An operator of packaging lines builds and repairs its own machines. It needs a geared AC servo motor with a holding brake and an absolute encoder, to turn indexing tables and feed rollers. When power fails, the table must stay put and its position, full turns included, must be known afterwards. The lines run two shifts, and the operator pays for every stop. A failed winding, brake or encoder must therefore be replaceable with the output coupling and machine mounting left alone.

The amplifiers are installed already. They expect a motor rated at 3,000 rpm with a 17-bit encoder, switch 24 V DC for the brake and hold a 3.6 V backup battery for the encoder. Leads are about 0.3 m long and end in plugs.

The maker is a small motor and gear works. New tooling may cost €150,000 in all, and three bench fitters do the final assembly.

| Need | Target or limit |
|---|---|
| Volume | 3,000 a year |
| Rating | 750 W; 26 N m at 260 rpm, continuous |
| Peak torque | 78 N m |
| Amplifier | 200 V three-phase, 5.1 A rated, 18 A peak |
| Load on shaft end | 620 N across at its middle, with 620 N inward |
| Held without power | 26 N m |
| Lost motion at output | 60 arc minutes at most |
| Bearing life | 20,000 h |
| Surroundings | 40 °C air, IP44 |
| Length behind mounting face | 300 mm at most |
| Rigid height over axis | 65 mm at most |
| Mass | 10 kg at most |
| Works cost | €600 at most |
| Machine face | 100 mm square flange, 132 over corners; four 9 mm holes on 115; pilot 95 h7 x 9 |
| Coupling | plain shaft 32 h6 x 50, starting 40 mm before the face; M8 in its end |

# The design

**What the load asks**

1. **Ratio.** 3,000 / 260 asks for about 11.5. With 6 % lost in the gears, the motor must give 26 / (11.52 x 0.94) = 2.4 N m, and 7.2 N m at peak.

2. **Shaft load.** 620 N acts at the middle of the shaft end, 65 mm before the mounting face. This lever, more than the torque, sizes the output bearings.

**Fitting the torque behind a 100 mm flange**

3. **Gears, not direct drive.** An uncooled motor of this size works at about 24 kPa in the air gap. A 45 mm rotor, about the most that fits behind the flange, would need 26 / (2 x 24,000 x π x 0.0225²) = 0.34 m of active length. The limit is 0.30 m for everything.

4. **Two planetary stages, not one.** One stage of 11.52 in a 62.4 mm ring leaves a sun of 5.9 mm, thinner than its shaft. Its three 28.2 mm planets would also collide: their centres lie 29.6 mm apart and their tips measure 29.8 mm. Stages of 30/18/66 and 30/24/78 teeth give 3.2 x 3.6 = 11.52.

5. **Brake on the motor shaft.** There it needs 26 / 11.52 = 2.3 N m. On the output it would need eleven times the spring force on the same disc.

6. **A motor that comes off as a unit.** Four M6 screws join it to an adapter, and the input sun withdraws through the first carrier plate. The reducer stays on the machine. Its load must be propped first, because the brake leaves with the motor.

**The output axis, piece by piece**

7. **Teeth.** At peak, the second sun carries 7.2 x 3.2 = 23 N m. Three meshes at 12 mm radius take 640 N each. On 12.7 mm of face at module 0.8 that is 63 N/mm², or about 180 N/mm² at the root with a form factor of 2.8. With cold magnets, 18 A gives 8.4 N m at the motor and 91 N m at the output, and about 210 N/mm² at the root. Case-hardened 16MnCr5 endures about 430 N/mm² there, and 300 in the planets, whose teeth bend both ways. The 42CrMo4 barrel is both housing and second ring, which saves a pressed ring there.

8. **Output bearings.** Two 6007 stand 22 mm apart, centre to centre. The front one takes 620 x 67.5 / 22 = 1,900 N. With the thrust its equivalent load is about 2.1 kN. At a 16 kN rating, (16 / 2.1)³ million turns last about 28,000 h at 260 rpm.

9. **Housing joint.** Six M5 screws at about 7 kN each hold 6 x 7,000 x 0.15 x 0.0425 = 268 N m by friction, against 91 at most.

10. **Input sun.** It is shrunk by 0.02 mm over 20 mm of shaft. That gives about 60 N m at a friction of 0.12, before tolerances and the keyway take their part. A key is the safeguard.

11. **Lost motion.** Each mesh has 0.12 mm of play. The second stage gives 0.24 / 43.2 rad = 19', and the first 21.5' / 3.6 = 6'. Needle play adds about 4', so the total is 29'.

**Motor and heat**

12. **Stator.** Twelve teeth face eight poles across a radial gap of 0.5 mm. In a closed core, a winding arm cannot circle a tooth. The core is therefore a hinged chain, opened for winding and closed again. It has 163 sheets. With 148, the hot motor would give only about 24 N m at the output at 5.1 A, and 76 N m at 18 A. The longer stack gives 24 x 163 / 148 = 26.4 N m and 76 x 163 / 148 = 84 N m. Its wire is 8 % longer, but 26 N m takes only 5.0 A. The heat thus grows by about 5 % over 3 % more surface, and the winding is estimated at 146 °C instead of 144 °C.

13. **Aluminium round the motor, iron at the output.** Aluminium carries heat away, and the frame weighs 134 cm³ x 2.7 = 0.36 kg instead of 0.97 kg in iron. At the output, iron expands nearly as the steel bearings do and keeps their fit.

14. **Rotor bearings.** The rear 6202 is clamped, so the code disc keeps its place. The front 6004 slides under a wave washer as the parts warm.

**Holding and knowing the position**

15. **Brake.** Nine springs of 36 N press a lining at a mean radius of 22 mm. Two faces hold 2 x 0.35 x 323 x 0.022 = 5.0 N m. The air gap is the 9.0 mm spacer less the 4.8 mm armature and 4.0 mm disc: 0.2 mm. These three thicknesses are held closely.

16. **Encoder.** A glass disc gives the angle. A magnet and battery-fed latches count turns with power off. Two unevenly placed dowels let the board fit one way only.

**Making, at 3,000 a year**

The tooling budget goes first to the lamination die, which serves 489,000 sheets a year.

- Front housing, adapter: grey iron, sand cast and turned; 2° draft on the flange edge of the housing.
- Front bracket, brake housing: A356, gravity die cast. Pressure dies would cost too much for this volume.
- Motor frame: extruded 6063, about 272 m a year, then bored.
- Output shaft: 42CrMo4, forged, because a 58 mm carrier stands on a 32 mm shaft; then turned and ground.
- Planets, input sun, first carrier: hobbed, hardened and ground. The carrier's 21 mm neck gives a small gear cutter room to run out.
- Barrel, first ring: turned, broached, hardened, ground.
- Rotor shaft, brake yoke, brake hub, spacers, seal sleeve, thrust pad, encoder hub: turned; running seats ground.
- Carrier plates, brake plate, armature, hold-down plate: laser cut, then reamed or ground where they fit.
- Friction disc: pressed and turned.
- Covers, insulators, encoder frame: moulded with draft; covers have 2 mm walls.
- Grommets: moulded rubber. Gaskets: die-cut foam.
- Brake springs: coiled from spring steel. Boards: FR4, etched and populated.
- Bought: bearings, seals, clips, pins, keys, screws, magnets, code disc, sensor, plugs and warning sign.

**Leads**

- The phase wires are anchored in the stator resin. The earth wire ends on its own screw.
- The brake wires are anchored in the yoke's resin.
- A crimped collar holds the encoder lead against its cover. Slack cores behind the board let the cover lift off.
- The tallest outlet ends 58 mm over the axis. No lead crosses a moving joint. Up to their plugs, the power lead is about 0.25 m long and the encoder lead 0.31 m, near the 0.3 m asked.

**Assembly**

1. Open the core, wind it, close it and solder its board. Shrink the frame on, fit the leads, pot and test.
2. Bond and band the magnet, press on the brake hub, balance and magnetise.
3. Build and gauge the brake, then screw it into its housing. Energise it and lower the rotor in; clamp the rear bearing.
4. Lower the stator over the rotor in a jig. Fit the front bearing, bracket and sun.
5. Fit the encoder, set its disc 0.4 mm from the sensor, store the phase angle, close the cover and glue the warning sign to the frame.
6. Build the front housing, output shaft and seal. Add barrel, first carrier and adapter, then grease.
7. Join motor and reducer with four M6 screws; test lost motion, brake and insulation.

Pilots and dowels set the housings in line, so three fitters need no alignment work there.

**Service**

The encoder opens from the rear. A new encoder board needs its phase angle stored again. The potted stator cannot be rewound, so a burnt winding means a new motor unit.

**Check against the brief**

| Target | Verdict |
|---|---|
| 26 N m continuous at 5.1 A | not shown yet: 26.4 N m estimated hot, only 2 % over; to be measured |
| 78 N m peak at 18 A | not shown yet: 84 N m estimated hot; to be measured |
| 260 rpm, 750 W | speed met: 3,000 / 11.52 = 260 rpm; full power not shown yet: 26.4 / (11.52 x 0.94) = 2.44 N m, x 314 rad/s = 766 W at the motor shaft; to be measured with the torque |
| Amplifier, 17-bit encoder, 24 V brake | matched in voltage, rated speed and encoder bits; data protocol and plug pins to be checked against the amplifier's manual; current not shown yet, as above; the motor's own voltage at full speed to be checked |
| Shaft load | output bearings carry it by calculation: 1.9 kN on the front one, against a static rating of about 10 kN |
| Hold 26 N m | met by calculation: 4.97 x 11.52 = 57 N m; to be proved on each brake |
| Position through power loss | to be tested, with the battery connected |
| Lost motion 60' | 29' calculated; to be tested on each unit |
| Life 20,000 h | output bearings 28,000 h by calculation; needle bearings, and grease life in the hot motor bearings, which roughly halves with every 15 K, to be worked out from their makers' data before release, then tested |
| 40 °C air | to be tested: winding estimated at 146 °C, against 155 °C for class F, frame at 129 °C; the encoder board, where the amplifier trips at 100 °C, has no estimate yet and needs one before release |
| IP44 | to be tested |
| Length 300 mm | met: 269.8 mm |
| Height 65 mm | met: 58 mm |
| Mass 10 kg | 8.4 kg estimated; to be weighed |
| Machine face, coupling | met: flange 100 and 132 mm, four 9 mm holes on 115, pilot 95 h7 x 9; shaft 32 h6 x 50 from 40 mm before the face, M8 |
| Motor exchange | met: coupling and mounting stay |
| 3,000 a year; €600; €150,000 tooling | not costed; gravity dies, the extrusion and laser-cut plates are chosen for them, but piece prices, tool quotes and fitting time, at 1,000 motors a year for each fitter, must be added up before release |

Both hot torques are scaled from estimates and clear their targets by under a tenth, so they must be measured on a hot motor; if one falls short, the stack must grow. The motor's voltage is a tenth higher than it would be with 148 sheets, which must be checked against the amplifier at full speed.

The hot frame of this motor without a fan is an open hazard. It burns on touch, and the hot-surface sign on its side only warns. The machine needs a guard wherever a hand can reach, which isn't in the model yet; the operator must still be asked to fit one. That guard's temperature, and the winding's behind it, must be worked out and tested. Brake release is also close: hot and at 21.6 V, the coil's pull is estimated at 500 N across 0.2 mm and 365 N across 0.26 mm, against 323 N of spring. It must be tested at the widest gap.

design.py (build123d, millimetres) builds the pieces and their assembly, and ends with product, the parts list, where each made piece names the folder of its shop programs. Its other words: bodies: what moves as one, the first standing still; joins: how the copies of a body hold; joints: a tree, each at 0 in the pose drawn; stops: copies that meet at the end of a range; couples: gears, screws, belts and cables; springs: their two ends; cables: drawn only; order: each copy with the way it comes from, and how far; show: about six seconds of the product at work; stands: false if it is held, hung or bolted down; mounted: what a wall, door or bench holds; in_place: wound, tied or threaded where it sits; yearly: how many are made in a year; spec: the ratings, loads, sizes and flows of such a product; drives: what moves each axis; tolerances: datums, sizes and fits that matter, by piece. Part 1 of 3:

FILE: design.py
"""Geared AC servo motor, 750 W, with holding brake, absolute encoder and a two-stage planetary reducer."""

import math
from functools import cache

from build123d import *


# Round pieces are built along z, which points to the rear, with y up. A size that ends in _AT is a station: its distance behind the mounting face.
AXIS_HEIGHT = 50
EDGE = 0.5
SMALL_EDGE = 0.3
SPIGOT_PLAY = 0.04
PIN_GRIP, DOWEL_GRIP = 0.02, 0.01  # a pressed pin's hole is reamed so much under its size; less in grey iron, which would crack
RING_FIT = 0.01  # k5, the seat of a small bearing's inner ring
SUN_GRIP, HUB_GRIP, PAD_GRIP = 0.02, 0.03, 0.03  # interference in the ground bores of input sun, brake hub and the thrust pad's seat
DRAFT = 1
SHUT_OFF = 4

# Screws: pitch, tap drill, clearance hole, head and key of ISO 4762
PITCH = {3: 0.5, 4: 0.7, 5: 0.8, 6: 1, 8: 1.25}
TAP_DRILL = {3: 2.5, 4: 3.3, 5: 4.2, 6: 5, 8: 6.8}
CLEARANCE = {3: 3.4, 4: 4.5, 5: 5.5, 6: 6.6, 8: 9}
HEAD = {3: (5.5, 2.5), 4: (7, 3), 5: (8.5, 4), 6: (10, 5)}
SUNK_HEAD = 6.72  # ISO 10642 M3
DRILL_POINT = 140
THREAD_DEPTH = {3: 7, 4: 9.5, 5: 13, 8: 16}

# Standard parts
OUTPUT_BEARING = (35, 62, 14)  # 6007: bore, outside, width
PILOT_BEARING = (10, 22, 6)  # 6900
FRONT_BEARING = (20, 42, 12)  # 6004
REAR_BEARING = (15, 35, 11)  # 6202
OUTPUT_SEAL = (45, 62, 7)
MOTOR_SEAL = (19, 30, 5)
SHAFT_CLIPS = {12: (11.5, 1, 1.7), 15: (14.3, 1, 2.2), 35: (33, 1.5, 3.9)}  # DIN 471: groove, thickness, width
BORE_CLIP = (65, 2, 5.5)  # DIN 472 for 62
CLIP_PLAY = 0.1
KEY, SUN_KEY, HUB_KEY, KEY_IN_SHAFT, KEY_IN_HUB = 4, 18, 8, 2.5, 1.8  # DIN 6885 A: section, two lengths, two depths
DOWEL, DOWEL_LENGTH, DOWEL_DEPTH, DOWEL_PLAY = 4, 8, 5, 0.3
REGISTER, O_CORD, O_SEAT, O_DEPTH = 70, 1.5, 74.2, 1.15  # O-ring 70 x 1.5 round each spigot
REAR_O_BORE, REAR_O_CORD, REAR_O_DEPTH = 73, 1, 0.8  # O-ring 73 x 1 in the frame's rear face
REAR_O_SEAT = REAR_O_BORE + 2 * REAR_O_CORD
SEAL_WASHER = (4.5, 7, 1)  # bonded seal for M4: bore, outside, thickness
LOCK_WASHER = (3.2, 7, 0.5)  # DIN 137 for M3
GASKET, GASKET_GAP = 1.5, 1
COVER_FOOT = 5.4  # round each screw of a cover, so that it clamps solid and the foam is squeezed by a third

# Front housing
FLANGE, FLANGE_CORNERS, FLANGE_THICK = 100, 132, 10
MOUNT_CIRCLE, MOUNT_HOLE = 115, 9
PILOT, PILOT_HEIGHT = 95, 9
NOSE_ROOT, NOSE_TIP, NOSE_LENGTH, NOSE_ROUND = 83, 74, 39, 2.5
CAST_DRAFT = 2
NOSE_RIB, NOSE_RIB_BORE = 2, 56
HOUSING_SPIGOT = 6
SEAL_AT = -35.5
BEARING_1_AT = SEAL_AT + OUTPUT_SEAL[2] + NOSE_RIB
SPACER_LENGTH, SPACER_D, OUTER_SPACER_BORE, OUTER_SPACER_D = 8, 42, 55, 61.8
BEARING_2_AT = BEARING_1_AT + OUTPUT_BEARING[2] + SPACER_LENGTH
SHIM_AT, SHIM, SHIM_BORE = BEARING_2_AT + OUTPUT_BEARING[2], 0.5, 50  # DIN 988
BORE_CLIP_AT = SHIM_AT + SHIM

# Output shaft
SHAFT_D, SHAFT_TIP_AT, SHAFT_END, SHAFT_FILLET = 32, -90, 50, 0.8
SHAFT_THREAD, SHAFT_CENTRE = 8, 10
JOURNAL = OUTPUT_BEARING[0] + 0.02  # m5
PILOT_SEAT, PILOT_STUB = PILOT_BEARING[1] - RING_FIT, PILOT_BEARING[0] - RING_FIT  # the bearing is pressed into the shaft, and the first carrier slides into it
SHAFT_SHOULDER, SHAFT_SHOULDER_LENGTH = 42, 3.5
CARRIER_AT = 22  # the face that carries the output planets
SLEEVE_LENGTH = BEARING_1_AT - SEAL_AT

# Gearing: 3.2 x 3.6 = 11.52
MODULE, PRESSURE_ANGLE, BACKLASH, PLANETS = 0.8, 20, 0.06, 3
SUN_TEETH = 30
RING_ADDENDUM = 0.7  # short, to clear the planets' roots
WASHER, END_PLAY = 1, 0.3
CAGE_PLAY = 0.02  # F6, a planet's bore over its needles
PLATE_BORE = 27


class Stage:
    """The sizes of one planetary stage. at: the carrier's face; span: from there to the carrier plate."""

    def __init__(self, teeth, at, span, pin, pin_length, bore, washer, disc, plate, post, post_circle, screw, screw_length):
        vars(self).update(locals())
        self.ring_teeth = SUN_TEETH + 2 * teeth
        self.ratio = 1 + self.ring_teeth / SUN_TEETH
        self.pin_circle = MODULE * (SUN_TEETH + teeth)
        self.width = span - 2 * WASHER - END_PLAY
        self.ring_bore = MODULE * self.ring_teeth - 2 * RING_ADDENDUM
        self.planet_at = at + WASHER + END_PLAY / 2
        self.plate_at = at + span


FIRST = Stage(teeth=18, at=52, span=12, pin=5, pin_length=20, bore=8, washer=10, disc=49, plate=2.5, post=6, post_circle=40, screw=3, screw_length=20)
SECOND = Stage(teeth=24, at=CARRIER_AT, span=15, pin=8, pin_length=24, bore=11, washer=14, disc=58, plate=3, post=8, post_circle=48, screw=4, screw_length=25)
RATIO = FIRST.ratio * SECOND.ratio
SUN_D = MODULE * (SUN_TEETH + 2)
SUN_INSET = 0.5  # from a carrier's face to its sun
OUTPUT_PIN_DEPTH, PIN_HOLE_DEPTH = 6.5, 7.5
CARRIER_DISC, CARRIER_NECK, CARRIER_NECK_LENGTH = 6.5, 21, 9  # the neck lets the gear cutter run out
CARRIER_RECESS, CARRIER_RECESS_DEPTH, PILOT_SHOULDER = 27, 3.5, 13.5  # the recess clears the input sun's teeth
THRUST_PAD, THRUST_PAD_LENGTH, THRUST_PAD_DEPTH, CARRIER_FLOAT = 8, 5, 4, 0.5
PILOT_RELIEF, PILOT_RELIEF_DEPTH = 18, 1
FIRST_RING_D, RING_GRIP, RING_SEAT = 64, 0.06, 10
RING_KEYWAY, RING_KEYWAY_DEPTH, RING_PIN_AT = 4.2, 1.8, FIRST.plate_at - RING_SEAT  # the pin leads the ring in before its seat grips

# Barrel and adapter
BARREL_D, BARREL_LENGTH = 95, 32
ADAPTER_AT = FLANGE_THICK + BARREL_LENGTH
BARREL_SCREWS, BARREL_SCREW, BARREL_SCREW_LENGTH, BARREL_CIRCLE = 6, 5, 50, 85
ADAPTER_FLANGE, ADAPTER_NECK, ADAPTER_PLATE, KEY_NOTCH, NOTCH_CIRCLE = 6.5, 77, 8, 10, 86
ADAPTER_SPIGOT, ADAPTER_RIB, ADAPTER_RIB_BORE, ADAPTER_ROOM, RING_LEAD = 4.5, 3, 58, 66, 64.6
NECK_FILLET = 1.5
PLATE_RUN_OUT = 0.5  # the square flange's chamfer runs on so far through the neck's fillet
MOTOR_AT = 87
ADAPTER_LENGTH = MOTOR_AT - ADAPTER_AT

# Motor outside
MOTOR, MOTOR_CORNER, MOTOR_FLANGE, BRACKET_LENGTH = 80, 8, 8, 13
MOTOR_CIRCLE, MOTOR_SCREW, MOTOR_SCREW_LENGTH, MOTOR_PILOT_HEIGHT = 90, 6, 16, 3
TOP_LAND, SIDE_LAND, RELIEF_X, RELIEF_Y, RELIEF_ROUND, LAND_ROUND = 51, 42, 26.7, 28, 3, 1.5
FRAME_AT = MOTOR_AT + BRACKET_LENGTH
BRAKE_HOUSING_AT, BRAKE_HOUSING_LENGTH, HOUSING_DRAFT = 190.75, 43, 0.7
FRAME_LENGTH = BRAKE_HOUSING_AT - FRAME_AT
ENCODER_AT = BRAKE_HOUSING_AT + BRAKE_HOUSING_LENGTH
COVER_AT, REAR_AT = ENCODER_AT + GASKET_GAP, 269.75
SIGN_CIRCLE, SIGN_ROUND, SIGN_THICK = 36, 2, 0.5  # the hot-surface sign, a triangle on the frame's side
TIE_X, TIE_Y, TIE_SCREW, TIE_SINK = 21, 35, 4, 7.5
FRONT_TIE_LENGTH, FRONT_TIE_SINK, REAR_TIE_LENGTH, REAR_TIE_SINK = 16, 4.5, 45, 7

# Front bracket
BRACKET_LIP, BRACKET_LIP_BORE, BRACKET_SPIGOT, BRACKET_BOSS, BRACKET_ROOM, BRACKET_WEB = 1.5, 24, 3, 50, 65, 2
BRACKET_RIBS, BRACKET_RIB, BRACKET_RIB_TOP = 4, 4, 12
WAVE_GAP, WAVE_BORE, WAVE_D, WAVE_STRIP, WAVE_SQUEEZE = 1.5, 35, 41, 0.3, 0.02
MOTOR_SEAL_AT = MOTOR_AT - MOTOR_PILOT_HEIGHT + BRACKET_LIP
WAVE_AT = MOTOR_SEAL_AT + MOTOR_SEAL[2]
FRONT_BEARING_AT = WAVE_AT + WAVE_GAP

# Stator: a hinged chain of 12 teeth, one coil on each. 2.75 N m at 5.1 A and 8.4 N m at 18 A with cold magnets
STACK_AT, LAMINATION, LAMINATIONS = 112, 0.35, 163
STACK = LAMINATION * LAMINATIONS
STATOR_D, STATOR_GRIP, STATOR_BORE = 72, 0.1, 36
TEETH, TOOTH, SLOT_MOUTH, SLOT_ROUND = 12, 5.5, 2, 0.5
SLOT_TOP, SLOT_BOTTOM = 19.3, 30.8  # from the axis along a tooth, and square to it for winding in layers
TOOTH_STEP = 360 / TEETH
HINGE_HOLE, HINGE_WEB, JOINT = 1, 0.5, 0.01  # the joints are sheared without scrap and lie shut; drawn as hair lines
HINGE_LENGTH = 2  # of the hole along the rim, so that its web bends without cracking
HINGE_RADIUS = (STATOR_D + STATOR_GRIP - HINGE_HOLE) / 2 - HINGE_WEB
SEAM_GROOVE = 2.4  # in the rim, for the tacks that close the core
STATOR_PIN, STATOR_PIN_LENGTH, STATOR_NOTCH, STATOR_NOTCH_DEPTH = 3, 5, 3.2, 1.3
STATOR_PIN_AT = STACK_AT + STACK - STATOR_PIN  # it leads the core into the hot frame, and keys it in use
LINER, LINER_PROUD = 0.25, 2  # it overlaps both insulators: 2.25 mm of creepage from wire to iron
INSULATOR, INSULATOR_HEIGHT, INSULATOR_WALL, INSULATOR_WIDTH = 2.5, 8, 2, 14
GUARD, GUARD_HEIGHT, GUARD_WIDTH = 1.1, 5.5, 7
PEG, PEG_HEIGHT, PEG_RADIUS, PEG_HOLE = 1.5, 2.5, 31.8, 1.6
COIL_FROM, COIL_TO, COIL_INNER, COIL_OUTER = 19.8, 30.3, 2, 4.8  # radii, and the build of wire at each: layers of 11, 10, 8, 5 and 2 turns
COIL_WIRE, TAIL_CIRCLE, TAIL_ANGLE, TAIL_PROUD = 0.9, 58, 6, 0.3
RING_BOARD_AT, RING_BOARD_D, RING_BOARD_BORE, BOARD = STACK_AT + STACK + INSULATOR_HEIGHT, 66, 37, 1.6
TAIL_HOLE, PHASE_HOLE = 1.2, 1.3
PHASE_TEETH, PHASE_HOLE_ANGLE = {"U": 120, "W": 90, "V": 60}, 11.5  # the tooth where each phase begins
PHASE_WAYS = {"U": 60, "W": 128, "V": 135}  # the way in which each lead leaves its terminal
TERMINAL_PIN, TERMINAL_BARREL, TERMINAL_LENGTH, TERMINAL_HEIGHT = 1.1, 2.2, 4, 1.7
RESIN_AT, RESIN = RING_BOARD_AT + BOARD, 3.6  # over the board, its joints and the leads

# Rotor: 8 poles
SUN_SEAT, MOTOR_SHAFT_D = 12, MOTOR_SEAL[0]  # the front bearing passes over the seal's track without touching it
MOTOR_SHAFT_TIP_AT = FIRST.at - CARRIER_RECESS_DEPTH - THRUST_PAD_DEPTH + THRUST_PAD_LENGTH + CARRIER_FLOAT
ROTOR_SHOULDER, ROTOR_COLLAR, ROTOR_COLLAR_LENGTH, ROTOR_CORE, ROTOR_NECK = 25, 32, 2, 29, 22
POLES, MAGNET_D, BAND_D = 8, 34.6, 35
SKEW = 360 / math.lcm(TEETH, POLES)  # one period of the cogging, which so cancels along the stack
HUB_SEAT, REAR_SHAFT_D, ROTOR_CENTRE = 18, 17.8, 4
ENCODER_SEAT, ENCODER_SEAT_AT, ENCODER_SEAT_LENGTH, ENCODER_FLAT, ENCODER_FLAT_LENGTH = 8, 236.75, 11, 0.5, 6.5
INPUT_SUN_AT, INPUT_SUN_WIDTH = FIRST.at + SUN_INSET, FIRST.span - 2 * SUN_INSET
SUN_HUB, SUN_LENGTH = 20, 20

# Brake: 323 N on two faces at 22 mm hold 5 N m with the lining's friction of 0.35, and still 2.4 N m at 0.17.
# Hot and at 21.6 V the coil pulls 500 N across 0.2 mm and 365 N across 0.26 mm.
BRAKE_WALL_AT, BRAKE_WALL, BRAKE_ROOM, BRAKE_ROOM_DRAFT, BRAKE_SPIGOT = 220.75, 4, 68, 1.5, 3.5
REAR_BOSS, REAR_POCKET, REAR_RIB, REAR_ANGLE = 42, 66, 7.5, 60
HOLD_D, HOLD_BORE, HOLD, HOLD_CIRCLE, PINCH = 51, 28, 2, 43, 0.2  # even the narrowest bearing stands proud, so that the plate clamps it on the yoke
HOLD_AT = ENCODER_AT + PINCH
REAR_BEARING_AT = HOLD_AT - REAR_BEARING[2]
YOKE_D, YOKE_LENGTH, YOKE_BORE, YOKE_RELIEF, YOKE_RELIEF_DEPTH = 65, 25.5, 20, 29, 1
YOKE_AT, YOKE_SPIGOT = BRAKE_WALL_AT - YOKE_LENGTH, REAR_BEARING_AT - BRAKE_WALL_AT
YOKE_GROOVE, YOKE_GROOVE_BORE, YOKE_GROOVE_DEPTH = 49, 34, 20.5
BRAKE_COIL_GAP, BRAKE_COIL_SUNK, BRAKE_RESIN_SUNK, BRAKE_LEAD_SLOT = 0.1, 2.6, 0.3, 5
BRAKE_CIRCLE, YOKE_SCREW, YOKE_SCREW_LENGTH, BRAKE_SCREW_LENGTH, BRAKE_THREAD = 57, 4, 12, 20, 9.5
SPRINGS, SPRING_ANGLE, SPRING_POCKET, SPRING_DEPTH = 9, 20, 5.5, 12
SPRING_D, SPRING_WIRE, SPRING_COILS, SPRING_FREE = 5, 0.8, 8, 17.3  # 36 N each as fitted
AIR_GAP, ARMATURE, BRAKE_PLATE_D, GUIDE_SLOT = 0.2, 4.8, 64, 6.3
FRICTION_D, FRICTION, FRICTION_PLAY, FRICTION_CORNER = 50, 4, 0.15, 3
LINING_BORE, LINING_RELIEF, FRICTION_BOSS, FRICTION_LEAD = 38, 0.5, 36.4, 0.8
FIXED_PLATE, FIXED_PLATE_D, GUIDE_D, GUIDE_BORE, GUIDE_ANGLE = 2.8, 66, 6, 3.2, 40
HUB_FLATS, HUB_D, HUB_LENGTH, HUB_GAP, HUB_NOSE, HUB_NOSE_LENGTH = 24, 30, 10, 0.5, 23, 2  # the nose centres the disc before the square takes it
ARMATURE_AT = YOKE_AT - AIR_GAP - ARMATURE
FRICTION_AT = ARMATURE_AT - FRICTION
FIXED_PLATE_AT = FRICTION_AT - FIXED_PLATE
GUIDE_LENGTH = YOKE_AT - FRICTION_AT
HUB_AT = ARMATURE_AT - HUB_GAP - HUB_LENGTH

# Encoder
SMALL_SCREW, SMALL_SCREW_LENGTH = 3, 8
ENCODER_HUB_AT, DISC_AT, ENCODER_BOARD_AT = 237.75, 245.25, 249.25  # the hub slides along its seat to set the sensor's gap
ENCODER_HUB_D, ENCODER_HUB_FLANGE, ENCODER_HUB_RIM, SET_SCREW_AT, SET_SCREW_LENGTH = 16, 22, 2, 240.55, 4
DISC_D, DISC_BORE, DISC, TRACK_RADIUS, GLUE_GAP = 40, 12, 1, 16, 0.1
COUNT_MAGNET_D, COUNT_MAGNET = 18, 2
SENSOR, SENSOR_GAP, GRATING, GRATING_FIELD = 7, 0.4, 0.5, 3
ENCODER_BOARD_D, POST_CIRCLE, BOARD_HOLE, BOARD_SCREW_LENGTH, POST_THREAD = 64, 57, 3.2, 25, 9
ENCODER_DOWEL, ENCODER_DOWEL_LENGTH, ENCODER_DOWEL_DEPTH, ENCODER_DOWEL_HOLE_DEPTH, ENCODER_DOWEL_RIB = 3, 24, 6, 7, 8
ENCODER_DOWEL_CIRCLE, ENCODER_DOWEL_ANGLES = 58, (72, 312)  # uneven, so that frame and board fit one way
BOARD_DOWEL_HOLE, BOARD_DOWEL_SLOT, FRAME_DOWEL_HOLE = 3.05, 3.6, 3.2
ENCODER_FRAME_D, ENCODER_FRAME_BORE, FRAME_RING, POST_D = 65, 51.8, 2.5, 6.8
LED_ARM, LED_ARM_WIDTH, LED_ARM_HEIGHT, LED_ARM_REACH, LED_FOOT = 2, 8, 6.7, 12, 25
LED_D, LED_FLANGE, LED_LENGTH, LED_PAD, LED_HOLE = 4.7, 5.4, 5.2, (9, -22), 0.9  # TO-46
SOCKET, SOCKET_RADIUS, SOCKET_PITCH, PLUG_PROUD = (14, 3.7, 6), 24, 2, 2  # Micro-Latch, 6 ways, top entry
BOARD_TURN, CORE_WIRE, SHEATH_END = 180, 1, 33  # the socket lies away from the outlet, so that the lead's cores have slack to lift the cover
COVER_WALL, COVER_ROUND = 2, 1
COVER_FILLET, COVER_CORNER = COVER_WALL / 2, 2  # inside corners: at a floor, and between side walls
WELL_X, WELL_Y, WELL_D, WELL_BOSS, WELL_FLOOR, WELL_DRAFT = 34, 16.5, 6.2, 9.2, 2.2, 0.5
GASKET_BORE = 66
ENCODER_LEAD_AT, ENCODER_LEAD, OUTLET, OUTLET_TOP = 253.25, 6.5, (23, 19), 52
OUTLET_HOLE, OUTLET_PROUD, OUTLET_BORE, OUTLET_CORNER = 6.8, 0.5, 5.8, 1.5
LEAD_COLLAR = (5.9, 9, 4)  # as crimped into the sheath: bore, outside, length

# Lead outlets on the motor's top
POWER_LEAD_AT, POWER_WIRE, WIRE_PITCH, POWER_SLEEVE = 179.75, 2.2, 4, 7
LEAD_BASE, LEAD_BASE_THICK, LEAD_BOX, LEAD_BOX_HEIGHT = (47, 22), 2.5, (31, 20), 9
LEAD_CORNER, LEAD_FILLET = 1, 0.6  # inside the box
ROOF = GASKET_GAP + LEAD_BOX_HEIGHT - COVER_WALL
LEAD_SCREW_X, LEAD_SCREW_Y, LEAD_THREAD = 18.7, -4.5, 5.5
LEAD_GROMMET, LEAD_GROMMET_HEIGHT, GROMMET_LIP, GROMMET_GRIP = (19, 8), 10, 1.5, 0.2
WIRE_SLOT_X, WIRE_SLOT, WIRE_SLOT_LENGTH, WIRE_SLOT_DEPTH, WIRE_HOLE = -2, 5, 12.4, 4, 1.9
EARTH_X, EARTH_Y, EARTH_SCREW_LENGTH, LUG, LUG_RING, LUG_BARREL, LUG_HEIGHT = 9.5, -4, 6, 0.8, 5.5, 3.2, 5.5
BRAKE_LEAD_AT, BRAKE_LEAD_X, BRAKE_WIRE = 196.75, 15, 1.4
BRAKE_GROMMET, BRAKE_GROMMET_HEIGHT = (9, 11), 6
BRAKE_GROMMET_STEM, BRAKE_GROMMET_DEPTH, BRAKE_WIRE_PITCH, BRAKE_LEAD_HOLE_DEPTH, BRAKE_WIRE_HOLE = 6, 8.8, 2.4, 13, 1.3
BRAKE_LEAD_WAY, BRAKE_LEAD_WAY_CIRCLE = 10, 60  # a flute in the housing's bore, in which the leads lie while the yoke slides in
TIE_WIDTH = 2.5
POWER_PLUG, ENCODER_PLUG = (20, 18, 48), (22, 20, 34)  # hoods: width, height, length
POWER_NOSE, ENCODER_NOSE, POWER_PITCH, ENCODER_PITCH = (17.6, 12, 20), (14, 14, 20), 5.7, 4.2

STANDING = (Align.CENTER, Align.CENTER, Align.MIN)
HANGING = (Align.CENTER, Align.CENTER, Align.MAX)


def polar(radius, angle):
    return radius * math.cos(math.radians(angle)), radius * math.sin(math.radians(angle))


def on_circle(diameter, count, start=0):
    return [polar(diameter / 2, start + 360 * k / count) for k in range(count)]


def corners(x, y):
    return [(x, y), (-x, y), (-x, -y), (x, -y)]


def lean(length, angle):
    return length * math.tan(math.radians(angle))


def drill_depth(size, thread):
    return thread + 2 * PITCH[size]


# Hole patterns
MOUNT_HOLES = on_circle(MOUNT_CIRCLE, 4, 45)
BARREL_HOLES = on_circle(BARREL_CIRCLE, BARREL_SCREWS)
KEY_NOTCHES = on_circle(NOTCH_CIRCLE, BARREL_SCREWS)
DOWEL_SPOT = (0, -BARREL_CIRCLE / 2)
MOTOR_HOLES = on_circle(MOTOR_CIRCLE, 4, 45)
TIE_HOLES = corners(TIE_X, TIE_Y)
WELLS = corners(WELL_X, WELL_Y)
SPRING_SPOTS = on_circle(BRAKE_CIRCLE, SPRINGS, SPRING_ANGLE)
GUIDE_SPOTS = on_circle(BRAKE_CIRCLE, 3, GUIDE_ANGLE)
YOKE_HOLES = on_circle(BRAKE_CIRCLE, 3)
HOLD_HOLES = on_circle(HOLD_CIRCLE, 3, REAR_ANGLE)
POST_HOLES = on_circle(POST_CIRCLE, 3, REAR_ANGLE)
POST_SPOTS = on_circle(POST_CIRCLE, 3, REAR_ANGLE - BOARD_TURN)
ENCODER_DOWELS = [polar(ENCODER_DOWEL_CIRCLE / 2, angle) for angle in ENCODER_DOWEL_ANGLES]
BOARD_DOWELS = [polar(ENCODER_DOWEL_CIRCLE / 2, angle - BOARD_TURN) for angle in ENCODER_DOWEL_ANGLES]
BOARD_SLOT_ANGLE = sum(ENCODER_DOWEL_ANGLES) / 2 + 90 - BOARD_TURN  # toward the round hole
TOOTH_ANGLES = [TOOTH_STEP * k for k in range(TEETH)]
SEAM_ANGLE, *HINGE_ANGLES = [tooth - TOOTH_STEP / 2 for tooth in TOOTH_ANGLES]
SEAM_SPOT = polar(STATOR_D / 2, SEAM_ANGLE)
PEG_SPOTS = on_circle(2 * PEG_RADIUS, TEETH)
TAIL_SPOTS = [polar(TAIL_CIRCLE / 2, tooth + side * TAIL_ANGLE) for tooth in TOOTH_ANGLES for side in (-1, 1)]
PHASE_SPOTS = {phase: polar(TAIL_CIRCLE / 2, tooth - PHASE_HOLE_ANGLE) for phase, tooth in PHASE_TEETH.items()}
BRAKE_LEAD_SLOT_ENDS = [(-BRAKE_LEAD_X, BRAKE_LEAD_X), (-BRAKE_LEAD_X, YOKE_D / 2)]
BRAKE_LEAD_WAY_SPOT = polar(BRAKE_LEAD_WAY_CIRCLE / 2, math.degrees(math.acos(-2 * BRAKE_LEAD_X / YOKE_D)))
LEAD_SCREWS = [(side * LEAD_SCREW_X, LEAD_SCREW_Y) for side in (-1, 1)]
WIRE_X = {name: WIRE_PITCH * (k - 1.5) for k, name in enumerate(("V", "W", "U", "earth"))}


def pin_spots(stage):
    return on_circle(stage.pin_circle, PLANETS)


def post_spots(stage):
    return on_circle(stage.post_circle, PLANETS, 180 / PLANETS)


# Sketches and features that several pieces share
def half_section(*points):
    """Half the section of a round piece, through (diameter, z). A third number chamfers that corner, a fourth rounds it."""
    with BuildSketch(Plane.XZ) as section:
        Polygon(*[(d / 2, z) for d, z, *_ in points], align=None)
        for d, z, *edge in points:
            if edge:
                corner = section.vertices().sort_by_distance((d / 2, z, 0))[0]
                chamfer(corner, edge[0]) if edge[0] else fillet(corner, edge[1])
    return section.sketch


def ring_section(bore, outside, length, inner_edge=0, outer_edge=0):
    inner, outer = [inner_edge] * bool(inner_edge), [outer_edge] * bool(outer_edge)
    return half_section((bore, 0, *inner), (outside, 0, *outer), (outside, length, *outer), (bore, length, *inner))


def clip_groove(shaft, start):
    groove, thickness, _ = SHAFT_CLIPS[shaft]
    end = start + thickness + CLIP_PLAY
    return half_section((groove, start), (shaft + 1, start), (shaft + 1, end), (groove, end))


class DrilledHole(BasePartObject):
    """A blind hole, down from where it is placed."""

    def __init__(self, diameter, depth, point=DRILL_POINT):
        tip = depth + lean(diameter / 2, 90 - point / 2)
        super().__init__(Solid.revolve(half_section((0, 0), (diameter, 0), (diameter, -depth), (0, -tip)).face(), 360, Axis.Z), mode=Mode.SUBTRACT)


class TappedHole(BasePartObject):
    """A blind thread at its major diameter, with the tap drill's hole under it."""

    def __init__(self, size, depth=None):
        depth, core = depth or THREAD_DEPTH[size], TAP_DRILL[size]
        floor = drill_depth(size, depth)
        tip = floor + lean(core / 2, 90 - DRILL_POINT / 2)
        section = half_section((0, 0), (size, 0), (size, -depth), (core, -depth), (core, -floor), (0, -tip))
        super().__init__(Solid.revolve(section.face(), 360, Axis.Z), mode=Mode.SUBTRACT)


def facing_front(z):
    return Location((0, 0, z), (0, 180, 0))


def top_plane(height, z=0):
    """On the motor's top: x across, y toward the front, z up."""
    return Plane(origin=(0, height, z), x_dir=(1, 0, 0), z_dir=(0, 1, 0))


def involute(teeth, root, tip, thicker, turn=0):
    """Teeth between two radii, the first at the angle turn. thicker: what a tooth has over half the pitch."""
    pitch_radius, pressure = MODULE * teeth / 2, math.radians(PRESSURE_ANGLE)
    base = pitch_radius * math.cos(pressure)
    foot = max(root, base)

    def half(radius):
        roll = math.acos(min(base / radius, 1))
        return math.degrees((math.pi * MODULE / 2 + thicker) / (2 * pitch_radius) + math.tan(pressure) - pressure - math.tan(roll) + roll)

    edges, step = [], 360 / teeth
    for middle in (turn + k * step for k in range(teeth)):
        for side in (-1, 1):
            edges.append(Edge.make_three_point_arc(*(polar(r, middle + side * half(r)) for r in (foot, (foot + tip) / 2, tip))))
            if root < foot:
                edges.append(Edge.make_line(*(polar(r, middle + side * half(foot)) for r in (root, foot))))
        edges.append(Edge.make_three_point_arc(*(polar(tip, middle + side * half(tip)) for side in (-1, 0, 1))))
        edges.append(Edge.make_three_point_arc(*(polar(root, middle + a) for a in (half(foot), step / 2, step - half(foot)))))
    return Face(Wire(edges))


def tooth_gaps(teeth):
    """What the hob takes from a blank."""
    radius = MODULE * teeth / 2
    with BuildSketch() as gaps:
        Circle(radius + 2 * MODULE)
        add(involute(teeth, radius - 1.25 * MODULE, radius + 1.1 * MODULE, -BACKLASH), mode=Mode.SUBTRACT)
    return gaps.sketch


def ring_gaps(stage):
    """What the broach takes from a ring. A tooth stays on +x."""
    return involute(stage.ring_teeth, stage.ring_bore / 2 - 0.1, MODULE * (stage.ring_teeth / 2 + 1.25), BACKLASH, 180 / stage.ring_teeth)


def hub_keyway(bore):
    with BuildSketch() as keyway:
        Rectangle(bore / 2 + KEY_IN_HUB, KEY, align=(Align.MIN, Align.CENTER))
    return keyway.sketch


def motor_outline(inset=0):
    """The motor's section: four lands, and a relief at each corner for the key of the motor screws."""
    half = MOTOR / 2
    quarter = [(half, SIDE_LAND / 2), (RELIEF_X, RELIEF_Y), (TOP_LAND / 2, half)]
    upper = quarter + [(-x, y) for x, y in reversed(quarter)]
    with BuildSketch() as outline:
        Polygon(*upper, *[(-x, -y) for x, y in upper], align=None)
        if inset:
            offset(amount=-inset, kind=Kind.INTERSECTION)
        by_reach = outline.vertices().sort_by_distance((0, 0, 0))
        fillet(by_reach[:4], RELIEF_ROUND + inset)
        fillet([outline.vertices().sort_by_distance(corner)[0] for corner in by_reach[4:]], COVER_CORNER if inset > LAND_ROUND else LAND_ROUND - inset)
    return outline.sketch


def flange_outline():
    with BuildSketch() as outline:
        Rectangle(FLANGE, FLANGE)
        Rectangle(FLANGE_CORNERS, FLANGE_CORNERS, rotation=45, mode=Mode.INTERSECT)
    return outline.sketch


def adapter_square():
    with BuildSketch() as square:
        RectangleRounded(MOTOR, MOTOR, MOTOR_CORNER)
    return square.sketch


def adapter_outline():
    """The adapter's square flange with the notches for the key, whose lips are rounded."""
    with BuildSketch() as outline:
        add(adapter_square())
        with Locations(*KEY_NOTCHES):
            Circle(KEY_NOTCH / 2, mode=Mode.SUBTRACT)
        fillet([corner for corner in outline.vertices() if any(math.isclose(math.dist((corner.X, corner.Y), spot), KEY_NOTCH / 2) for spot in KEY_NOTCHES)], EDGE)
    return outline.sketch


# The reducer
def make_front_housing():
    """Nose, pilot and mounting flange. Origin: the mounting face."""
    bore, rear = OUTPUT_BEARING[1], FLANGE_THICK + HOUSING_SPIGOT
    groove, clip, _ = BORE_CLIP
    with BuildPart() as housing:
        extrude(Plane.XY.offset(FLANGE_THICK) * flange_outline(), -FLANGE_THICK, taper=CAST_DRAFT)
        with Locations((0, 0, FLANGE_THICK)), Locations(*MOUNT_HOLES):
            Hole(MOUNT_HOLE / 2)
        chamfer(housing.faces().filter_by(Plane.XY).edges(), EDGE)
        revolve(half_section((0, -NOSE_LENGTH), (NOSE_TIP, -NOSE_LENGTH, 0, NOSE_ROUND), (NOSE_ROOT, -PILOT_HEIGHT, 0, NOSE_ROUND), (PILOT, -PILOT_HEIGHT, EDGE), (PILOT, 0), (0, 0)))
        revolve(half_section((0, FLANGE_THICK), (REGISTER - SPIGOT_PLAY, FLANGE_THICK), (REGISTER - SPIGOT_PLAY, rear, EDGE), (0, rear)))
        # Seats of the seal and of both bearings, with the rib between them
        revolve(half_section((0, -NOSE_LENGTH), (bore + 2 * EDGE, -NOSE_LENGTH), (bore, EDGE - NOSE_LENGTH), (bore, BEARING_1_AT - NOSE_RIB), (NOSE_RIB_BORE, BEARING_1_AT - NOSE_RIB),
                             (NOSE_RIB_BORE, BEARING_1_AT), (bore, BEARING_1_AT), (bore, rear - EDGE), (bore + 2 * EDGE, rear), (0, rear)), mode=Mode.SUBTRACT)
        with Locations((0, 0, BORE_CLIP_AT)):
            Cylinder(groove / 2, clip + CLIP_PLAY, align=STANDING, mode=Mode.SUBTRACT)
        with Locations((0, 0, FLANGE_THICK)):
            with Locations(*BARREL_HOLES):
                TappedHole(BARREL_SCREW)
            with Locations(DOWEL_SPOT):
                DrilledHole(DOWEL - DOWEL_GRIP, DOWEL_DEPTH, 180)
    return housing.part


def make_output_shaft():
    """Shaft and second carrier in one. Origin: on the axis, in the mounting face."""
    journal, shoulder_at, disc_at = OUTPUT_BEARING[0], SHAFT_TIP_AT + SHAFT_END, SHIM_AT + SHAFT_SHOULDER_LENGTH
    floor = CARRIER_AT - PILOT_BEARING[2]
    with BuildPart() as shaft:
        revolve(half_section((0, SHAFT_TIP_AT), (SHAFT_D, SHAFT_TIP_AT, 2 * EDGE), (SHAFT_D, shoulder_at, 0, SHAFT_FILLET), (JOURNAL, shoulder_at, EDGE), (JOURNAL, SHIM_AT, 0, SHAFT_FILLET),
                             (SHAFT_SHOULDER, SHIM_AT), (SHAFT_SHOULDER, disc_at, 0, SHAFT_FILLET), (SECOND.disc, disc_at, EDGE), (SECOND.disc, CARRIER_AT, EDGE),
                             (PILOT_SEAT, CARRIER_AT, EDGE), (PILOT_SEAT, floor), (PILOT_RELIEF, floor), (PILOT_RELIEF, floor - PILOT_RELIEF_DEPTH), (0, floor - PILOT_RELIEF_DEPTH)))
        revolve(clip_groove(journal, SEAL_AT - SHAFT_CLIPS[journal][1] - CLIP_PLAY), mode=Mode.SUBTRACT)
        with Locations(facing_front(SHAFT_TIP_AT)):
            TappedHole(SHAFT_THREAD)
            Cone(0, SHAFT_CENTRE / 2, SHAFT_CENTRE / 2, align=HANGING, mode=Mode.SUBTRACT)
        with Locations((0, 0, CARRIER_AT)):
            with Locations(*pin_spots(SECOND)):
                DrilledHole(SECOND.pin - PIN_GRIP, PIN_HOLE_DEPTH, 180)
            with Locations(*post_spots(SECOND)):
                Hole(SECOND.screw / 2)
    return shaft.part


def make_bearing_spacer():
    with BuildPart() as spacer:
        revolve(ring_section(OUTPUT_BEARING[0] + 0.1, SPACER_D, SPACER_LENGTH, SMALL_EDGE, SMALL_EDGE))
    return spacer.part


def make_outer_spacer():
    with BuildPart() as spacer:
        revolve(ring_section(OUTER_SPACER_BORE, OUTER_SPACER_D, SPACER_LENGTH, SMALL_EDGE, SMALL_EDGE))
    return spacer.part


def make_seal_sleeve():
    """The hard track of the output seal."""
    with BuildPart() as sleeve:
        revolve(ring_section(OUTPUT_BEARING[0], OUTPUT_SEAL[0], SLEEVE_LENGTH, SMALL_EDGE, 0.8))
    return sleeve.part


def make_gear_barrel():
    """The housing between flange and adapter, which is also the second ring gear. Origin: its front face."""
    front, rear = SECOND.at - FLANGE_THICK, SECOND.plate_at - FLANGE_THICK
    with BuildPart() as barrel:
        revolve(half_section((O_SEAT, 0), (BARREL_D, 0, EDGE), (BARREL_D, BARREL_LENGTH, EDGE), (O_SEAT, BARREL_LENGTH), (O_SEAT, BARREL_LENGTH - O_DEPTH),
                             (REGISTER, BARREL_LENGTH - O_DEPTH, SMALL_EDGE), (REGISTER, rear), (SECOND.ring_bore, rear), (SECOND.ring_bore, front), (REGISTER, front),
                             (REGISTER, O_DEPTH, SMALL_EDGE), (O_SEAT, O_DEPTH)))
        extrude(ring_gaps(SECOND), BARREL_LENGTH, dir=(0, 0, 1), mode=Mode.SUBTRACT)
        with Locations(*BARREL_HOLES):
            Hole(CLEARANCE[BARREL_SCREW] / 2)
        with Locations(facing_front(0), Location((0, 0, BARREL_LENGTH))), Locations(DOWEL_SPOT):
            DrilledHole(DOWEL + DOWEL_PLAY, DOWEL_DEPTH)
    return barrel.part


def make_planet(stage):
    with BuildPart() as planet:
        revolve(ring_section(stage.bore + CAGE_PLAY, MODULE * (stage.teeth + 2), stage.width, SMALL_EDGE, SMALL_EDGE))
        extrude(tooth_gaps(stage.teeth), stage.width, dir=(0, 0, 1), mode=Mode.SUBTRACT)
    return planet.part


def make_first_planet():
    return make_planet(FIRST)


def make_output_planet():
    return make_planet(SECOND)


def make_carrier_plate(stage):
    """Ties the far ends of the planet pins together."""
    with BuildPart() as plate:
        with BuildSketch():
            Circle(stage.disc / 2)
            Circle(PLATE_BORE / 2, mode=Mode.SUBTRACT)
        extrude(amount=stage.plate)
        with Locations(*pin_spots(stage)):
            Hole((stage.pin - PIN_GRIP) / 2)
        with Locations(*post_spots(stage)):
            Hole(CLEARANCE[stage.screw] / 2)
    return plate.part


def make_first_carrier_plate():
    return make_carrier_plate(FIRST)


def make_output_carrier_plate():
    return make_carrier_plate(SECOND)


def make_first_carrier():
    """First carrier and second sun in one. Origin: the shoulder behind its pilot bearing."""
    stub, stub_length = PILOT_STUB, PILOT_BEARING[2]
    rear = FIRST.at - CARRIER_AT
    floor = rear - CARRIER_RECESS_DEPTH
    disc = rear - CARRIER_DISC
    neck = disc - CARRIER_NECK_LENGTH
    with BuildPart() as carrier:
        revolve(half_section((0, -stub_length), (stub, -stub_length, EDGE), (stub, 0), (PILOT_SHOULDER, 0), (PILOT_SHOULDER, SUN_INSET), (SUN_D, SUN_INSET, SMALL_EDGE),
                             (SUN_D, neck), (CARRIER_NECK, neck), (CARRIER_NECK, disc), (FIRST.disc, disc, EDGE), (FIRST.disc, rear, EDGE),
                             (CARRIER_RECESS, rear, SMALL_EDGE), (CARRIER_RECESS, floor),
                             (THRUST_PAD, floor, SMALL_EDGE), (THRUST_PAD, floor - THRUST_PAD_DEPTH), (0, floor - THRUST_PAD_DEPTH)))
        extrude(tooth_gaps(SUN_TEETH), neck, dir=(0, 0, 1), mode=Mode.SUBTRACT)
        with Locations(*pin_spots(FIRST)):
            Hole((FIRST.pin - PIN_GRIP) / 2)
        with Locations(*post_spots(FIRST)):
            Hole(FIRST.screw / 2)
    return carrier.part


def make_thrust_pad():
    """The first carrier floats between its pilot bearing and this pad, which meets the tip of the rotor shaft."""
    with BuildPart() as pad:
        revolve(half_section((0, 0), (THRUST_PAD + PAD_GRIP, 0, EDGE), (THRUST_PAD + PAD_GRIP, THRUST_PAD_LENGTH, EDGE), (0, THRUST_PAD_LENGTH)))
    return pad.part


def make_first_ring():
    with BuildPart() as ring:
        revolve(ring_section(FIRST.ring_bore, FIRST_RING_D + RING_GRIP, FIRST.span, outer_edge=EDGE))
        extrude(ring_gaps(FIRST), FIRST.span, dir=(0, 0, 1), mode=Mode.SUBTRACT)
        with BuildSketch(), Locations((0, RING_KEYWAY_DEPTH - FIRST_RING_D / 2)):
            Rectangle(RING_KEYWAY, 2 * RING_KEYWAY_DEPTH, align=(Align.CENTER, Align.MAX))
        extrude(amount=FIRST.span, mode=Mode.SUBTRACT)
    return ring.part


def make_input_sun():
    """Shrunk onto the rotor shaft, which alone carries three times the peak torque; the long key is its safeguard."""
    with BuildPart() as sun:
        revolve(half_section((SUN_SEAT, 0, EDGE), (SUN_D, 0, SMALL_EDGE), (SUN_D, INPUT_SUN_WIDTH, SMALL_EDGE), (SUN_HUB, INPUT_SUN_WIDTH, 0, EDGE), (SUN_HUB, SUN_LENGTH, SMALL_EDGE), (SUN_SEAT, SUN_LENGTH, EDGE)))
        extrude(tooth_gaps(SUN_TEETH), INPUT_SUN_WIDTH, dir=(0, 0, 1), mode=Mode.SUBTRACT)
        extrude(hub_keyway(SUN_SEAT), SUN_LENGTH, mode=Mode.SUBTRACT)
    return sun.part


def round_the_plate():
    """What the mill takes from round the adapter's square flange, with the chamfers of both its faces."""
    thickness = ADAPTER_PLATE + PLATE_RUN_OUT
    with BuildPart() as plate:
        extrude(adapter_square(), thickness)
        chamfer(plate.faces().sort_by(Axis.Z)[0].edges(), EDGE + PLATE_RUN_OUT)
        chamfer(plate.faces().sort_by(Axis.Z)[-1].edges(), EDGE)
        extrude(adapter_outline(), thickness, mode=Mode.INTERSECT)
    with BuildPart() as waste:
        Cylinder(MOTOR, thickness, align=STANDING)
        add(plate.part, mode=Mode.SUBTRACT)
    return waste.part


def make_adapter():
    """Round at the barrel, square at the motor; it holds the first ring. Origin: the face on the barrel."""
    plate, ring, rib = ADAPTER_LENGTH - ADAPTER_PLATE, RING_PIN_AT - ADAPTER_AT, FIRST.plate_at - ADAPTER_AT
    pilot, corner_circle = ADAPTER_LENGTH - MOTOR_PILOT_HEIGHT - EDGE, math.hypot(MOTOR, MOTOR)
    with BuildPart() as adapter:
        revolve(half_section((0, -ADAPTER_SPIGOT), (REGISTER - SPIGOT_PLAY, -ADAPTER_SPIGOT, EDGE), (REGISTER - SPIGOT_PLAY, 0), (BARREL_D, 0, EDGE), (BARREL_D, ADAPTER_FLANGE, EDGE),
                             (ADAPTER_NECK, ADAPTER_FLANGE, 0, NECK_FILLET), (ADAPTER_NECK, plate, 0, NECK_FILLET), (corner_circle, plate), (corner_circle, ADAPTER_LENGTH), (0, ADAPTER_LENGTH)))
        with Locations((0, 0, ADAPTER_FLANGE)), Locations(*KEY_NOTCHES):
            Cylinder(KEY_NOTCH / 2, ADAPTER_LENGTH, align=STANDING, mode=Mode.SUBTRACT)
        with Locations((0, 0, plate - PLATE_RUN_OUT)):
            add(round_the_plate(), mode=Mode.SUBTRACT)
        # Ring seat, rib, grease room and the motor's register
        revolve(half_section((0, -ADAPTER_SPIGOT), (RING_LEAD, -ADAPTER_SPIGOT), (RING_LEAD, ring - 1), (FIRST_RING_D, ring), (FIRST_RING_D, rib), (ADAPTER_RIB_BORE, rib),
                             (ADAPTER_RIB_BORE, rib + ADAPTER_RIB), (ADAPTER_ROOM, rib + ADAPTER_RIB), (ADAPTER_ROOM, pilot), (REGISTER, pilot), (REGISTER, ADAPTER_LENGTH - O_DEPTH, SMALL_EDGE),
                             (O_SEAT, ADAPTER_LENGTH - O_DEPTH), (O_SEAT, ADAPTER_LENGTH), (0, ADAPTER_LENGTH)), mode=Mode.SUBTRACT)
        with Locations(*BARREL_HOLES):
            Hole(CLEARANCE[BARREL_SCREW] / 2)
        with Locations((0, 0, ADAPTER_LENGTH)), Locations(*MOTOR_HOLES):
            Cylinder(MOTOR_SCREW / 2, ADAPTER_PLATE, align=HANGING, mode=Mode.SUBTRACT)
        with Locations(facing_front(0)), Locations(DOWEL_SPOT):
            DrilledHole(DOWEL - DOWEL_GRIP, DOWEL_DEPTH, 180)
        with Locations(Plane(origin=(0, -ADAPTER_NECK / 2, ring), z_dir=(0, -1, 0))):
            DrilledHole(DOWEL - DOWEL_GRIP, DOWEL_LENGTH)
    return adapter.part


# The motor
def bracket_body(stock=0):
    """The front bracket without its bores and holes. stock: what its casting has on the faces that are turned."""
    boss, spigot = FRONT_BEARING_AT - MOTOR_AT + FRONT_BEARING[2], BRACKET_LENGTH + BRACKET_SPIGOT
    tip, root = REGISTER - SPIGOT_PLAY + 2 * stock, REGISTER - SPIGOT_PLAY + 3 * stock
    slope = 2 * lean(boss - BRACKET_WEB, CAST_DRAFT)
    with BuildPart() as body:
        with BuildSketch(Plane.XY.offset(MOTOR_FLANGE)):
            RectangleRounded(MOTOR, MOTOR, MOTOR_CORNER)
        extrude(amount=-MOTOR_FLANGE - stock, taper=2 * DRAFT)
        extrude(Plane.XY.offset(MOTOR_FLANGE) * motor_outline(), BRACKET_LENGTH - MOTOR_FLANGE + stock, taper=2 * DRAFT)
        revolve(half_section((0, -MOTOR_PILOT_HEIGHT - stock), (tip, -MOTOR_PILOT_HEIGHT - stock, SMALL_EDGE), (root, 0), (root, BRACKET_LENGTH), (tip, spigot, SMALL_EDGE),
                             (BRACKET_BOSS + 2, spigot), (BRACKET_BOSS + 2, boss), (0, boss)))
        # The pocket round the bearing's boss, with its ribs
        revolve(half_section((BRACKET_BOSS, boss), (BRACKET_BOSS + slope, BRACKET_WEB, 0, 1.5), (BRACKET_ROOM - slope, BRACKET_WEB, 0, 1.5), (BRACKET_ROOM, boss)), mode=Mode.SUBTRACT)
        with BuildSketch(Plane.XY.offset(BRACKET_WEB - 1)):
            with PolarLocations((BRACKET_BOSS + BRACKET_ROOM) / 4, BRACKET_RIBS, 45):
                Rectangle((BRACKET_ROOM - BRACKET_BOSS) / 2 + 2, BRACKET_RIB)
        extrude(amount=BRACKET_RIB_TOP - BRACKET_WEB + 1, taper=CAST_DRAFT)
    return body.part


def make_front_bracket():
    """The motor's flange, with its front bearing and seal. Origin: the motor's face."""
    seal, wave, boss = MOTOR_SEAL_AT - MOTOR_AT, WAVE_AT - MOTOR_AT, FRONT_BEARING_AT - MOTOR_AT + FRONT_BEARING[2]
    with BuildPart() as bracket:
        add(bracket_body())
        revolve(half_section((0, -MOTOR_PILOT_HEIGHT), (BRACKET_LIP_BORE, -MOTOR_PILOT_HEIGHT), (BRACKET_LIP_BORE, seal), (MOTOR_SEAL[1], seal), (MOTOR_SEAL[1], wave, EDGE),
                             (FRONT_BEARING[1], wave), (FRONT_BEARING[1], boss - EDGE), (FRONT_BEARING[1] + 2 * EDGE, boss), (0, boss)), mode=Mode.SUBTRACT)
        with Locations(*MOTOR_HOLES):
            Hole(CLEARANCE[MOTOR_SCREW] / 2)
        with Locations(facing_front(0)), Locations(*TIE_HOLES):
            CounterBoreHole(CLEARANCE[TIE_SCREW] / 2, TIE_SINK / 2, FRONT_TIE_SINK)
    return bracket.part

def make_motor_frame():
    """A length of extruded profile, shrunk onto the stator. Origin: its front face."""
    lead, step, seat = POWER_LEAD_AT - FRAME_AT, STACK_AT - FRAME_AT, FRAME_LENGTH - REAR_O_DEPTH
    with BuildPart() as frame:
        extrude(motor_outline(), FRAME_LENGTH)
        chamfer(frame.faces().filter_by(Plane.XY).edges(), SMALL_EDGE)
        revolve(half_section((0, 0), (O_SEAT, 0), (O_SEAT, O_DEPTH), (REGISTER, O_DEPTH, SMALL_EDGE), (REGISTER, step), (STATOR_D, step), (STATOR_D, seat, SMALL_EDGE),
                             (REAR_O_SEAT, seat), (REAR_O_SEAT, FRAME_LENGTH), (0, FRAME_LENGTH)), mode=Mode.SUBTRACT)
        with Locations(facing_front(0), Location((0, 0, FRAME_LENGTH))), Locations(*TIE_HOLES):
            TappedHole(TIE_SCREW)
        with BuildSketch(top_plane(MOTOR / 2)):
            with Locations((-WIRE_SLOT_X, -lead)):
                SlotOverall(WIRE_SLOT_LENGTH, WIRE_SLOT)
            with Locations((-EARTH_X, -lead - EARTH_Y)):
                Circle(SMALL_SCREW / 2)
        extrude(amount=-MOTOR / 4, mode=Mode.SUBTRACT)
        with Locations(top_plane(MOTOR / 2)), Locations(*[(x, -lead - y) for x, y in LEAD_SCREWS]):
            TappedHole(SMALL_SCREW, LEAD_THREAD)
        with Locations(Plane(origin=(0, -MOTOR / 2, STATOR_PIN_AT - FRAME_AT), z_dir=(0, -1, 0))):
            DrilledHole(STATOR_PIN - PIN_GRIP, STATOR_PIN_LENGTH)
    return frame.part


def make_warning_sign():
    with BuildPart() as sign:
        with BuildSketch() as outline:
            Polygon(*on_circle(SIGN_CIRCLE, 3, 90), align=None)
            fillet(outline.vertices(), SIGN_ROUND)
        extrude(amount=SIGN_THICK)
    return sign.part


def slot_side(x, inset=0):
    """How far the middle of a slot lies beside the tooth along +x."""
    return lean(x, TOOTH_STEP / 2) - inset / math.cos(math.radians(TOOTH_STEP / 2))


def slot_outline():
    """The room between two teeth, about +x, with its mouth."""
    flank = [Vector(x, TOOTH / 2).rotate(Axis.Z, -TOOTH_STEP / 2) for x in (SLOT_TOP, SLOT_BOTTOM)]
    top, bottom = (x / math.cos(math.radians(TOOTH_STEP / 2)) for x in (SLOT_TOP, SLOT_BOTTOM))
    with BuildSketch() as slot:
        Polygon((top, 0), *[(corner.X, corner.Y) for corner in flank], (bottom, 0), *[(corner.X, -corner.Y) for corner in reversed(flank)], align=None)
        fillet([corner for corner in slot.vertices() if abs(corner.Y) > 1], SLOT_ROUND)
        with Locations((top, 0)):
            Rectangle(2 * top - STATOR_BORE + 1, SLOT_MOUTH)
    return slot.sketch


def stator_notch():
    with BuildSketch() as notch:
        with Locations((0, STATOR_NOTCH_DEPTH - STATOR_D / 2)):
            RectangleRounded(STATOR_NOTCH, STATOR_NOTCH_DEPTH + EDGE, SMALL_EDGE, align=(Align.CENTER, Align.MAX))
    return notch.sketch


def make_lamination():
    """Twelve teeth on eleven thin hinges at the rim. It is stamped round; the stack is opened at its seam into a straight strip, wound, and closed again."""
    with BuildPart() as lamination:
        with BuildSketch():
            Circle((STATOR_D + STATOR_GRIP) / 2)
            Circle(STATOR_BORE / 2, mode=Mode.SUBTRACT)
            with PolarLocations(0, TEETH, SEAM_ANGLE):
                add(slot_outline(), mode=Mode.SUBTRACT)
                Rectangle(HINGE_RADIUS, JOINT, align=(Align.MIN, Align.CENTER), mode=Mode.SUBTRACT)
            with Locations(SEAM_SPOT):
                Circle(SEAM_GROOVE / 2, mode=Mode.SUBTRACT)
            with PolarLocations(HINGE_RADIUS, len(HINGE_ANGLES), HINGE_ANGLES[0], 360 - TOOTH_STEP):
                SlotOverall(HINGE_LENGTH, HINGE_HOLE, rotation=90, mode=Mode.SUBTRACT)
            with Locations(*PEG_SPOTS):
                Circle(PEG_HOLE / 2, mode=Mode.SUBTRACT)
            add(stator_notch(), mode=Mode.SUBTRACT)
        extrude(amount=LAMINATION)
    return lamination.part


def make_slot_liner():
    """Lines one flank of the tooth along +x. After winding its flaps are folded over the coil, so two layers part the phases; drawn without their lap"""
    with BuildPart() as liner:
        with BuildSketch(Plane.XY.offset(-STACK / 2 - LINER_PROUD)) as section:
            Polygon((SLOT_TOP, TOOTH / 2), (SLOT_BOTTOM, TOOTH / 2), (SLOT_BOTTOM, slot_side(SLOT_BOTTOM)), (SLOT_TOP, slot_side(SLOT_TOP)), align=None)
            fillet(section.vertices(), SLOT_ROUND)
            add(offset(section.sketch, -LINER, mode=Mode.PRIVATE), mode=Mode.SUBTRACT)
        extrude(amount=STACK + 2 * LINER_PROUD)
    return liner.part


def make_insulator():
    """Caps one end of the tooth along +x, between the ends of its liners, and keeps the coil between a guard and a wall. Origin: on the axis, in the core's face."""
    with BuildPart() as insulator:
        with BuildSketch(), Locations(((SLOT_TOP + SLOT_BOTTOM) / 2, 0)):
            Rectangle(SLOT_BOTTOM - SLOT_TOP + GUARD, TOOTH)
        extrude(amount=INSULATOR, taper=DRAFT)
        fillet(insulator.edges().filter_by(Axis.X).group_by(Axis.Z)[-1], EDGE)
        for x, thickness, width, height in ((SLOT_TOP - GUARD / 2, GUARD, GUARD_WIDTH, GUARD_HEIGHT), (SLOT_BOTTOM + INSULATOR_WALL / 2, INSULATOR_WALL, INSULATOR_WIDTH, INSULATOR_HEIGHT)):
            with BuildSketch(), Locations((x, 0)):
                RectangleRounded(thickness, width, SMALL_EDGE)
            extrude(amount=height, taper=DRAFT / 2)
        with Locations((PEG_RADIUS, 0)):
            Cylinder(PEG / 2, PEG_HEIGHT, align=HANGING)
        chamfer(insulator.edges().sort_by(Axis.Z)[0], SMALL_EDGE)
    return insulator.part


def make_coil():
    """The winding on the tooth along +x, with its two ends. Origin: on the axis, in the core's front face."""
    width, length = TOOTH + 2 * LINER, STACK + 2 * INSULATOR
    with BuildPart() as coil:
        for radius, build in ((COIL_FROM, COIL_INNER), (COIL_TO, COIL_OUTER)):
            with BuildSketch(Plane.YZ.offset(radius)), Locations((0, STACK / 2)):
                RectangleRounded(width + 2 * build, length + 2 * build, build)
        loft(ruled=True)
        with Locations((COIL_TO, 0, STACK / 2)):
            Box(2 * COIL_TO, width, length, mode=Mode.SUBTRACT)
        with BuildSketch(Plane.XY.offset(STACK + INSULATOR + 1)), Locations(*[polar(TAIL_CIRCLE / 2, side * TAIL_ANGLE) for side in (-1, 1)]):
            Circle(COIL_WIRE / 2)
        extrude(amount=INSULATOR_HEIGHT - INSULATOR - 1 + BOARD + TAIL_PROUD)
    return coil.part


def make_connection_board():
    """Joins the twelve coils in star."""
    with BuildPart() as board:
        revolve(ring_section(RING_BOARD_BORE, RING_BOARD_D, BOARD))
        for spots, diameter in ((TAIL_SPOTS, TAIL_HOLE), (PHASE_SPOTS.values(), PHASE_HOLE)):
            with Locations(*spots):
                Hole(diameter / 2)
    return board.part


def make_terminal():
    """Its pin stands in the board, and its barrel lies along +x, so that the lead leaves flat. Origin: the board's face."""
    with BuildPart() as terminal:
        with Locations((-TERMINAL_PIN, 0, TERMINAL_HEIGHT)):
            Box(TERMINAL_LENGTH + TERMINAL_PIN, TERMINAL_BARREL, TERMINAL_BARREL, align=(Align.MIN, Align.CENTER, Align.CENTER))
        with Locations((0, 0, TERMINAL_HEIGHT)):
            Cylinder(TERMINAL_PIN / 2, TERMINAL_HEIGHT + BOARD, align=HANGING)
    return terminal.part


def phase_lead(phase):
    """A lead's way from its terminal to the grommet's stem, from the board's face: both ends, and its way at each."""
    start = Vector(*PHASE_SPOTS[phase], TERMINAL_HEIGHT) + Vector(polar(TERMINAL_LENGTH, PHASE_WAYS[phase]))
    return (start, Vector(-WIRE_X[phase], MOTOR / 2 - WIRE_SLOT_DEPTH, POWER_LEAD_AT - RESIN_AT)), (Vector(polar(1, PHASE_WAYS[phase])), Vector(0, 1))


def lead_bed(diameter, points, ways):
    """The room that a lead takes in resin."""
    with BuildPart() as bed:
        with BuildLine() as path:
            Spline(*points, tangents=ways)
        with BuildSketch(path.line ^ 0):
            Circle(diameter / 2)
        sweep()
    return bed.part


def make_stator_resin():
    """It covers every live joint, holds the board in the frame and anchors the leads. It also fills the winding, which is not drawn"""
    with BuildPart() as resin:
        revolve(ring_section(RING_BOARD_BORE, STATOR_D, RESIN))
        with Locations(*TAIL_SPOTS):
            Cylinder(TAIL_HOLE / 2, TAIL_PROUD, align=STANDING, mode=Mode.SUBTRACT)
        for phase, spot in PHASE_SPOTS.items():
            points, ways = phase_lead(phase)
            with Locations(Location((*spot, 0), (0, 0, PHASE_WAYS[phase]))):
                add(make_terminal(), mode=Mode.SUBTRACT)
            add(lead_bed(POWER_WIRE + 0.1, [points[0] - ways[0] * 0.1, points[1] + ways[1] * 0.1], ways), mode=Mode.SUBTRACT)
    return resin.part
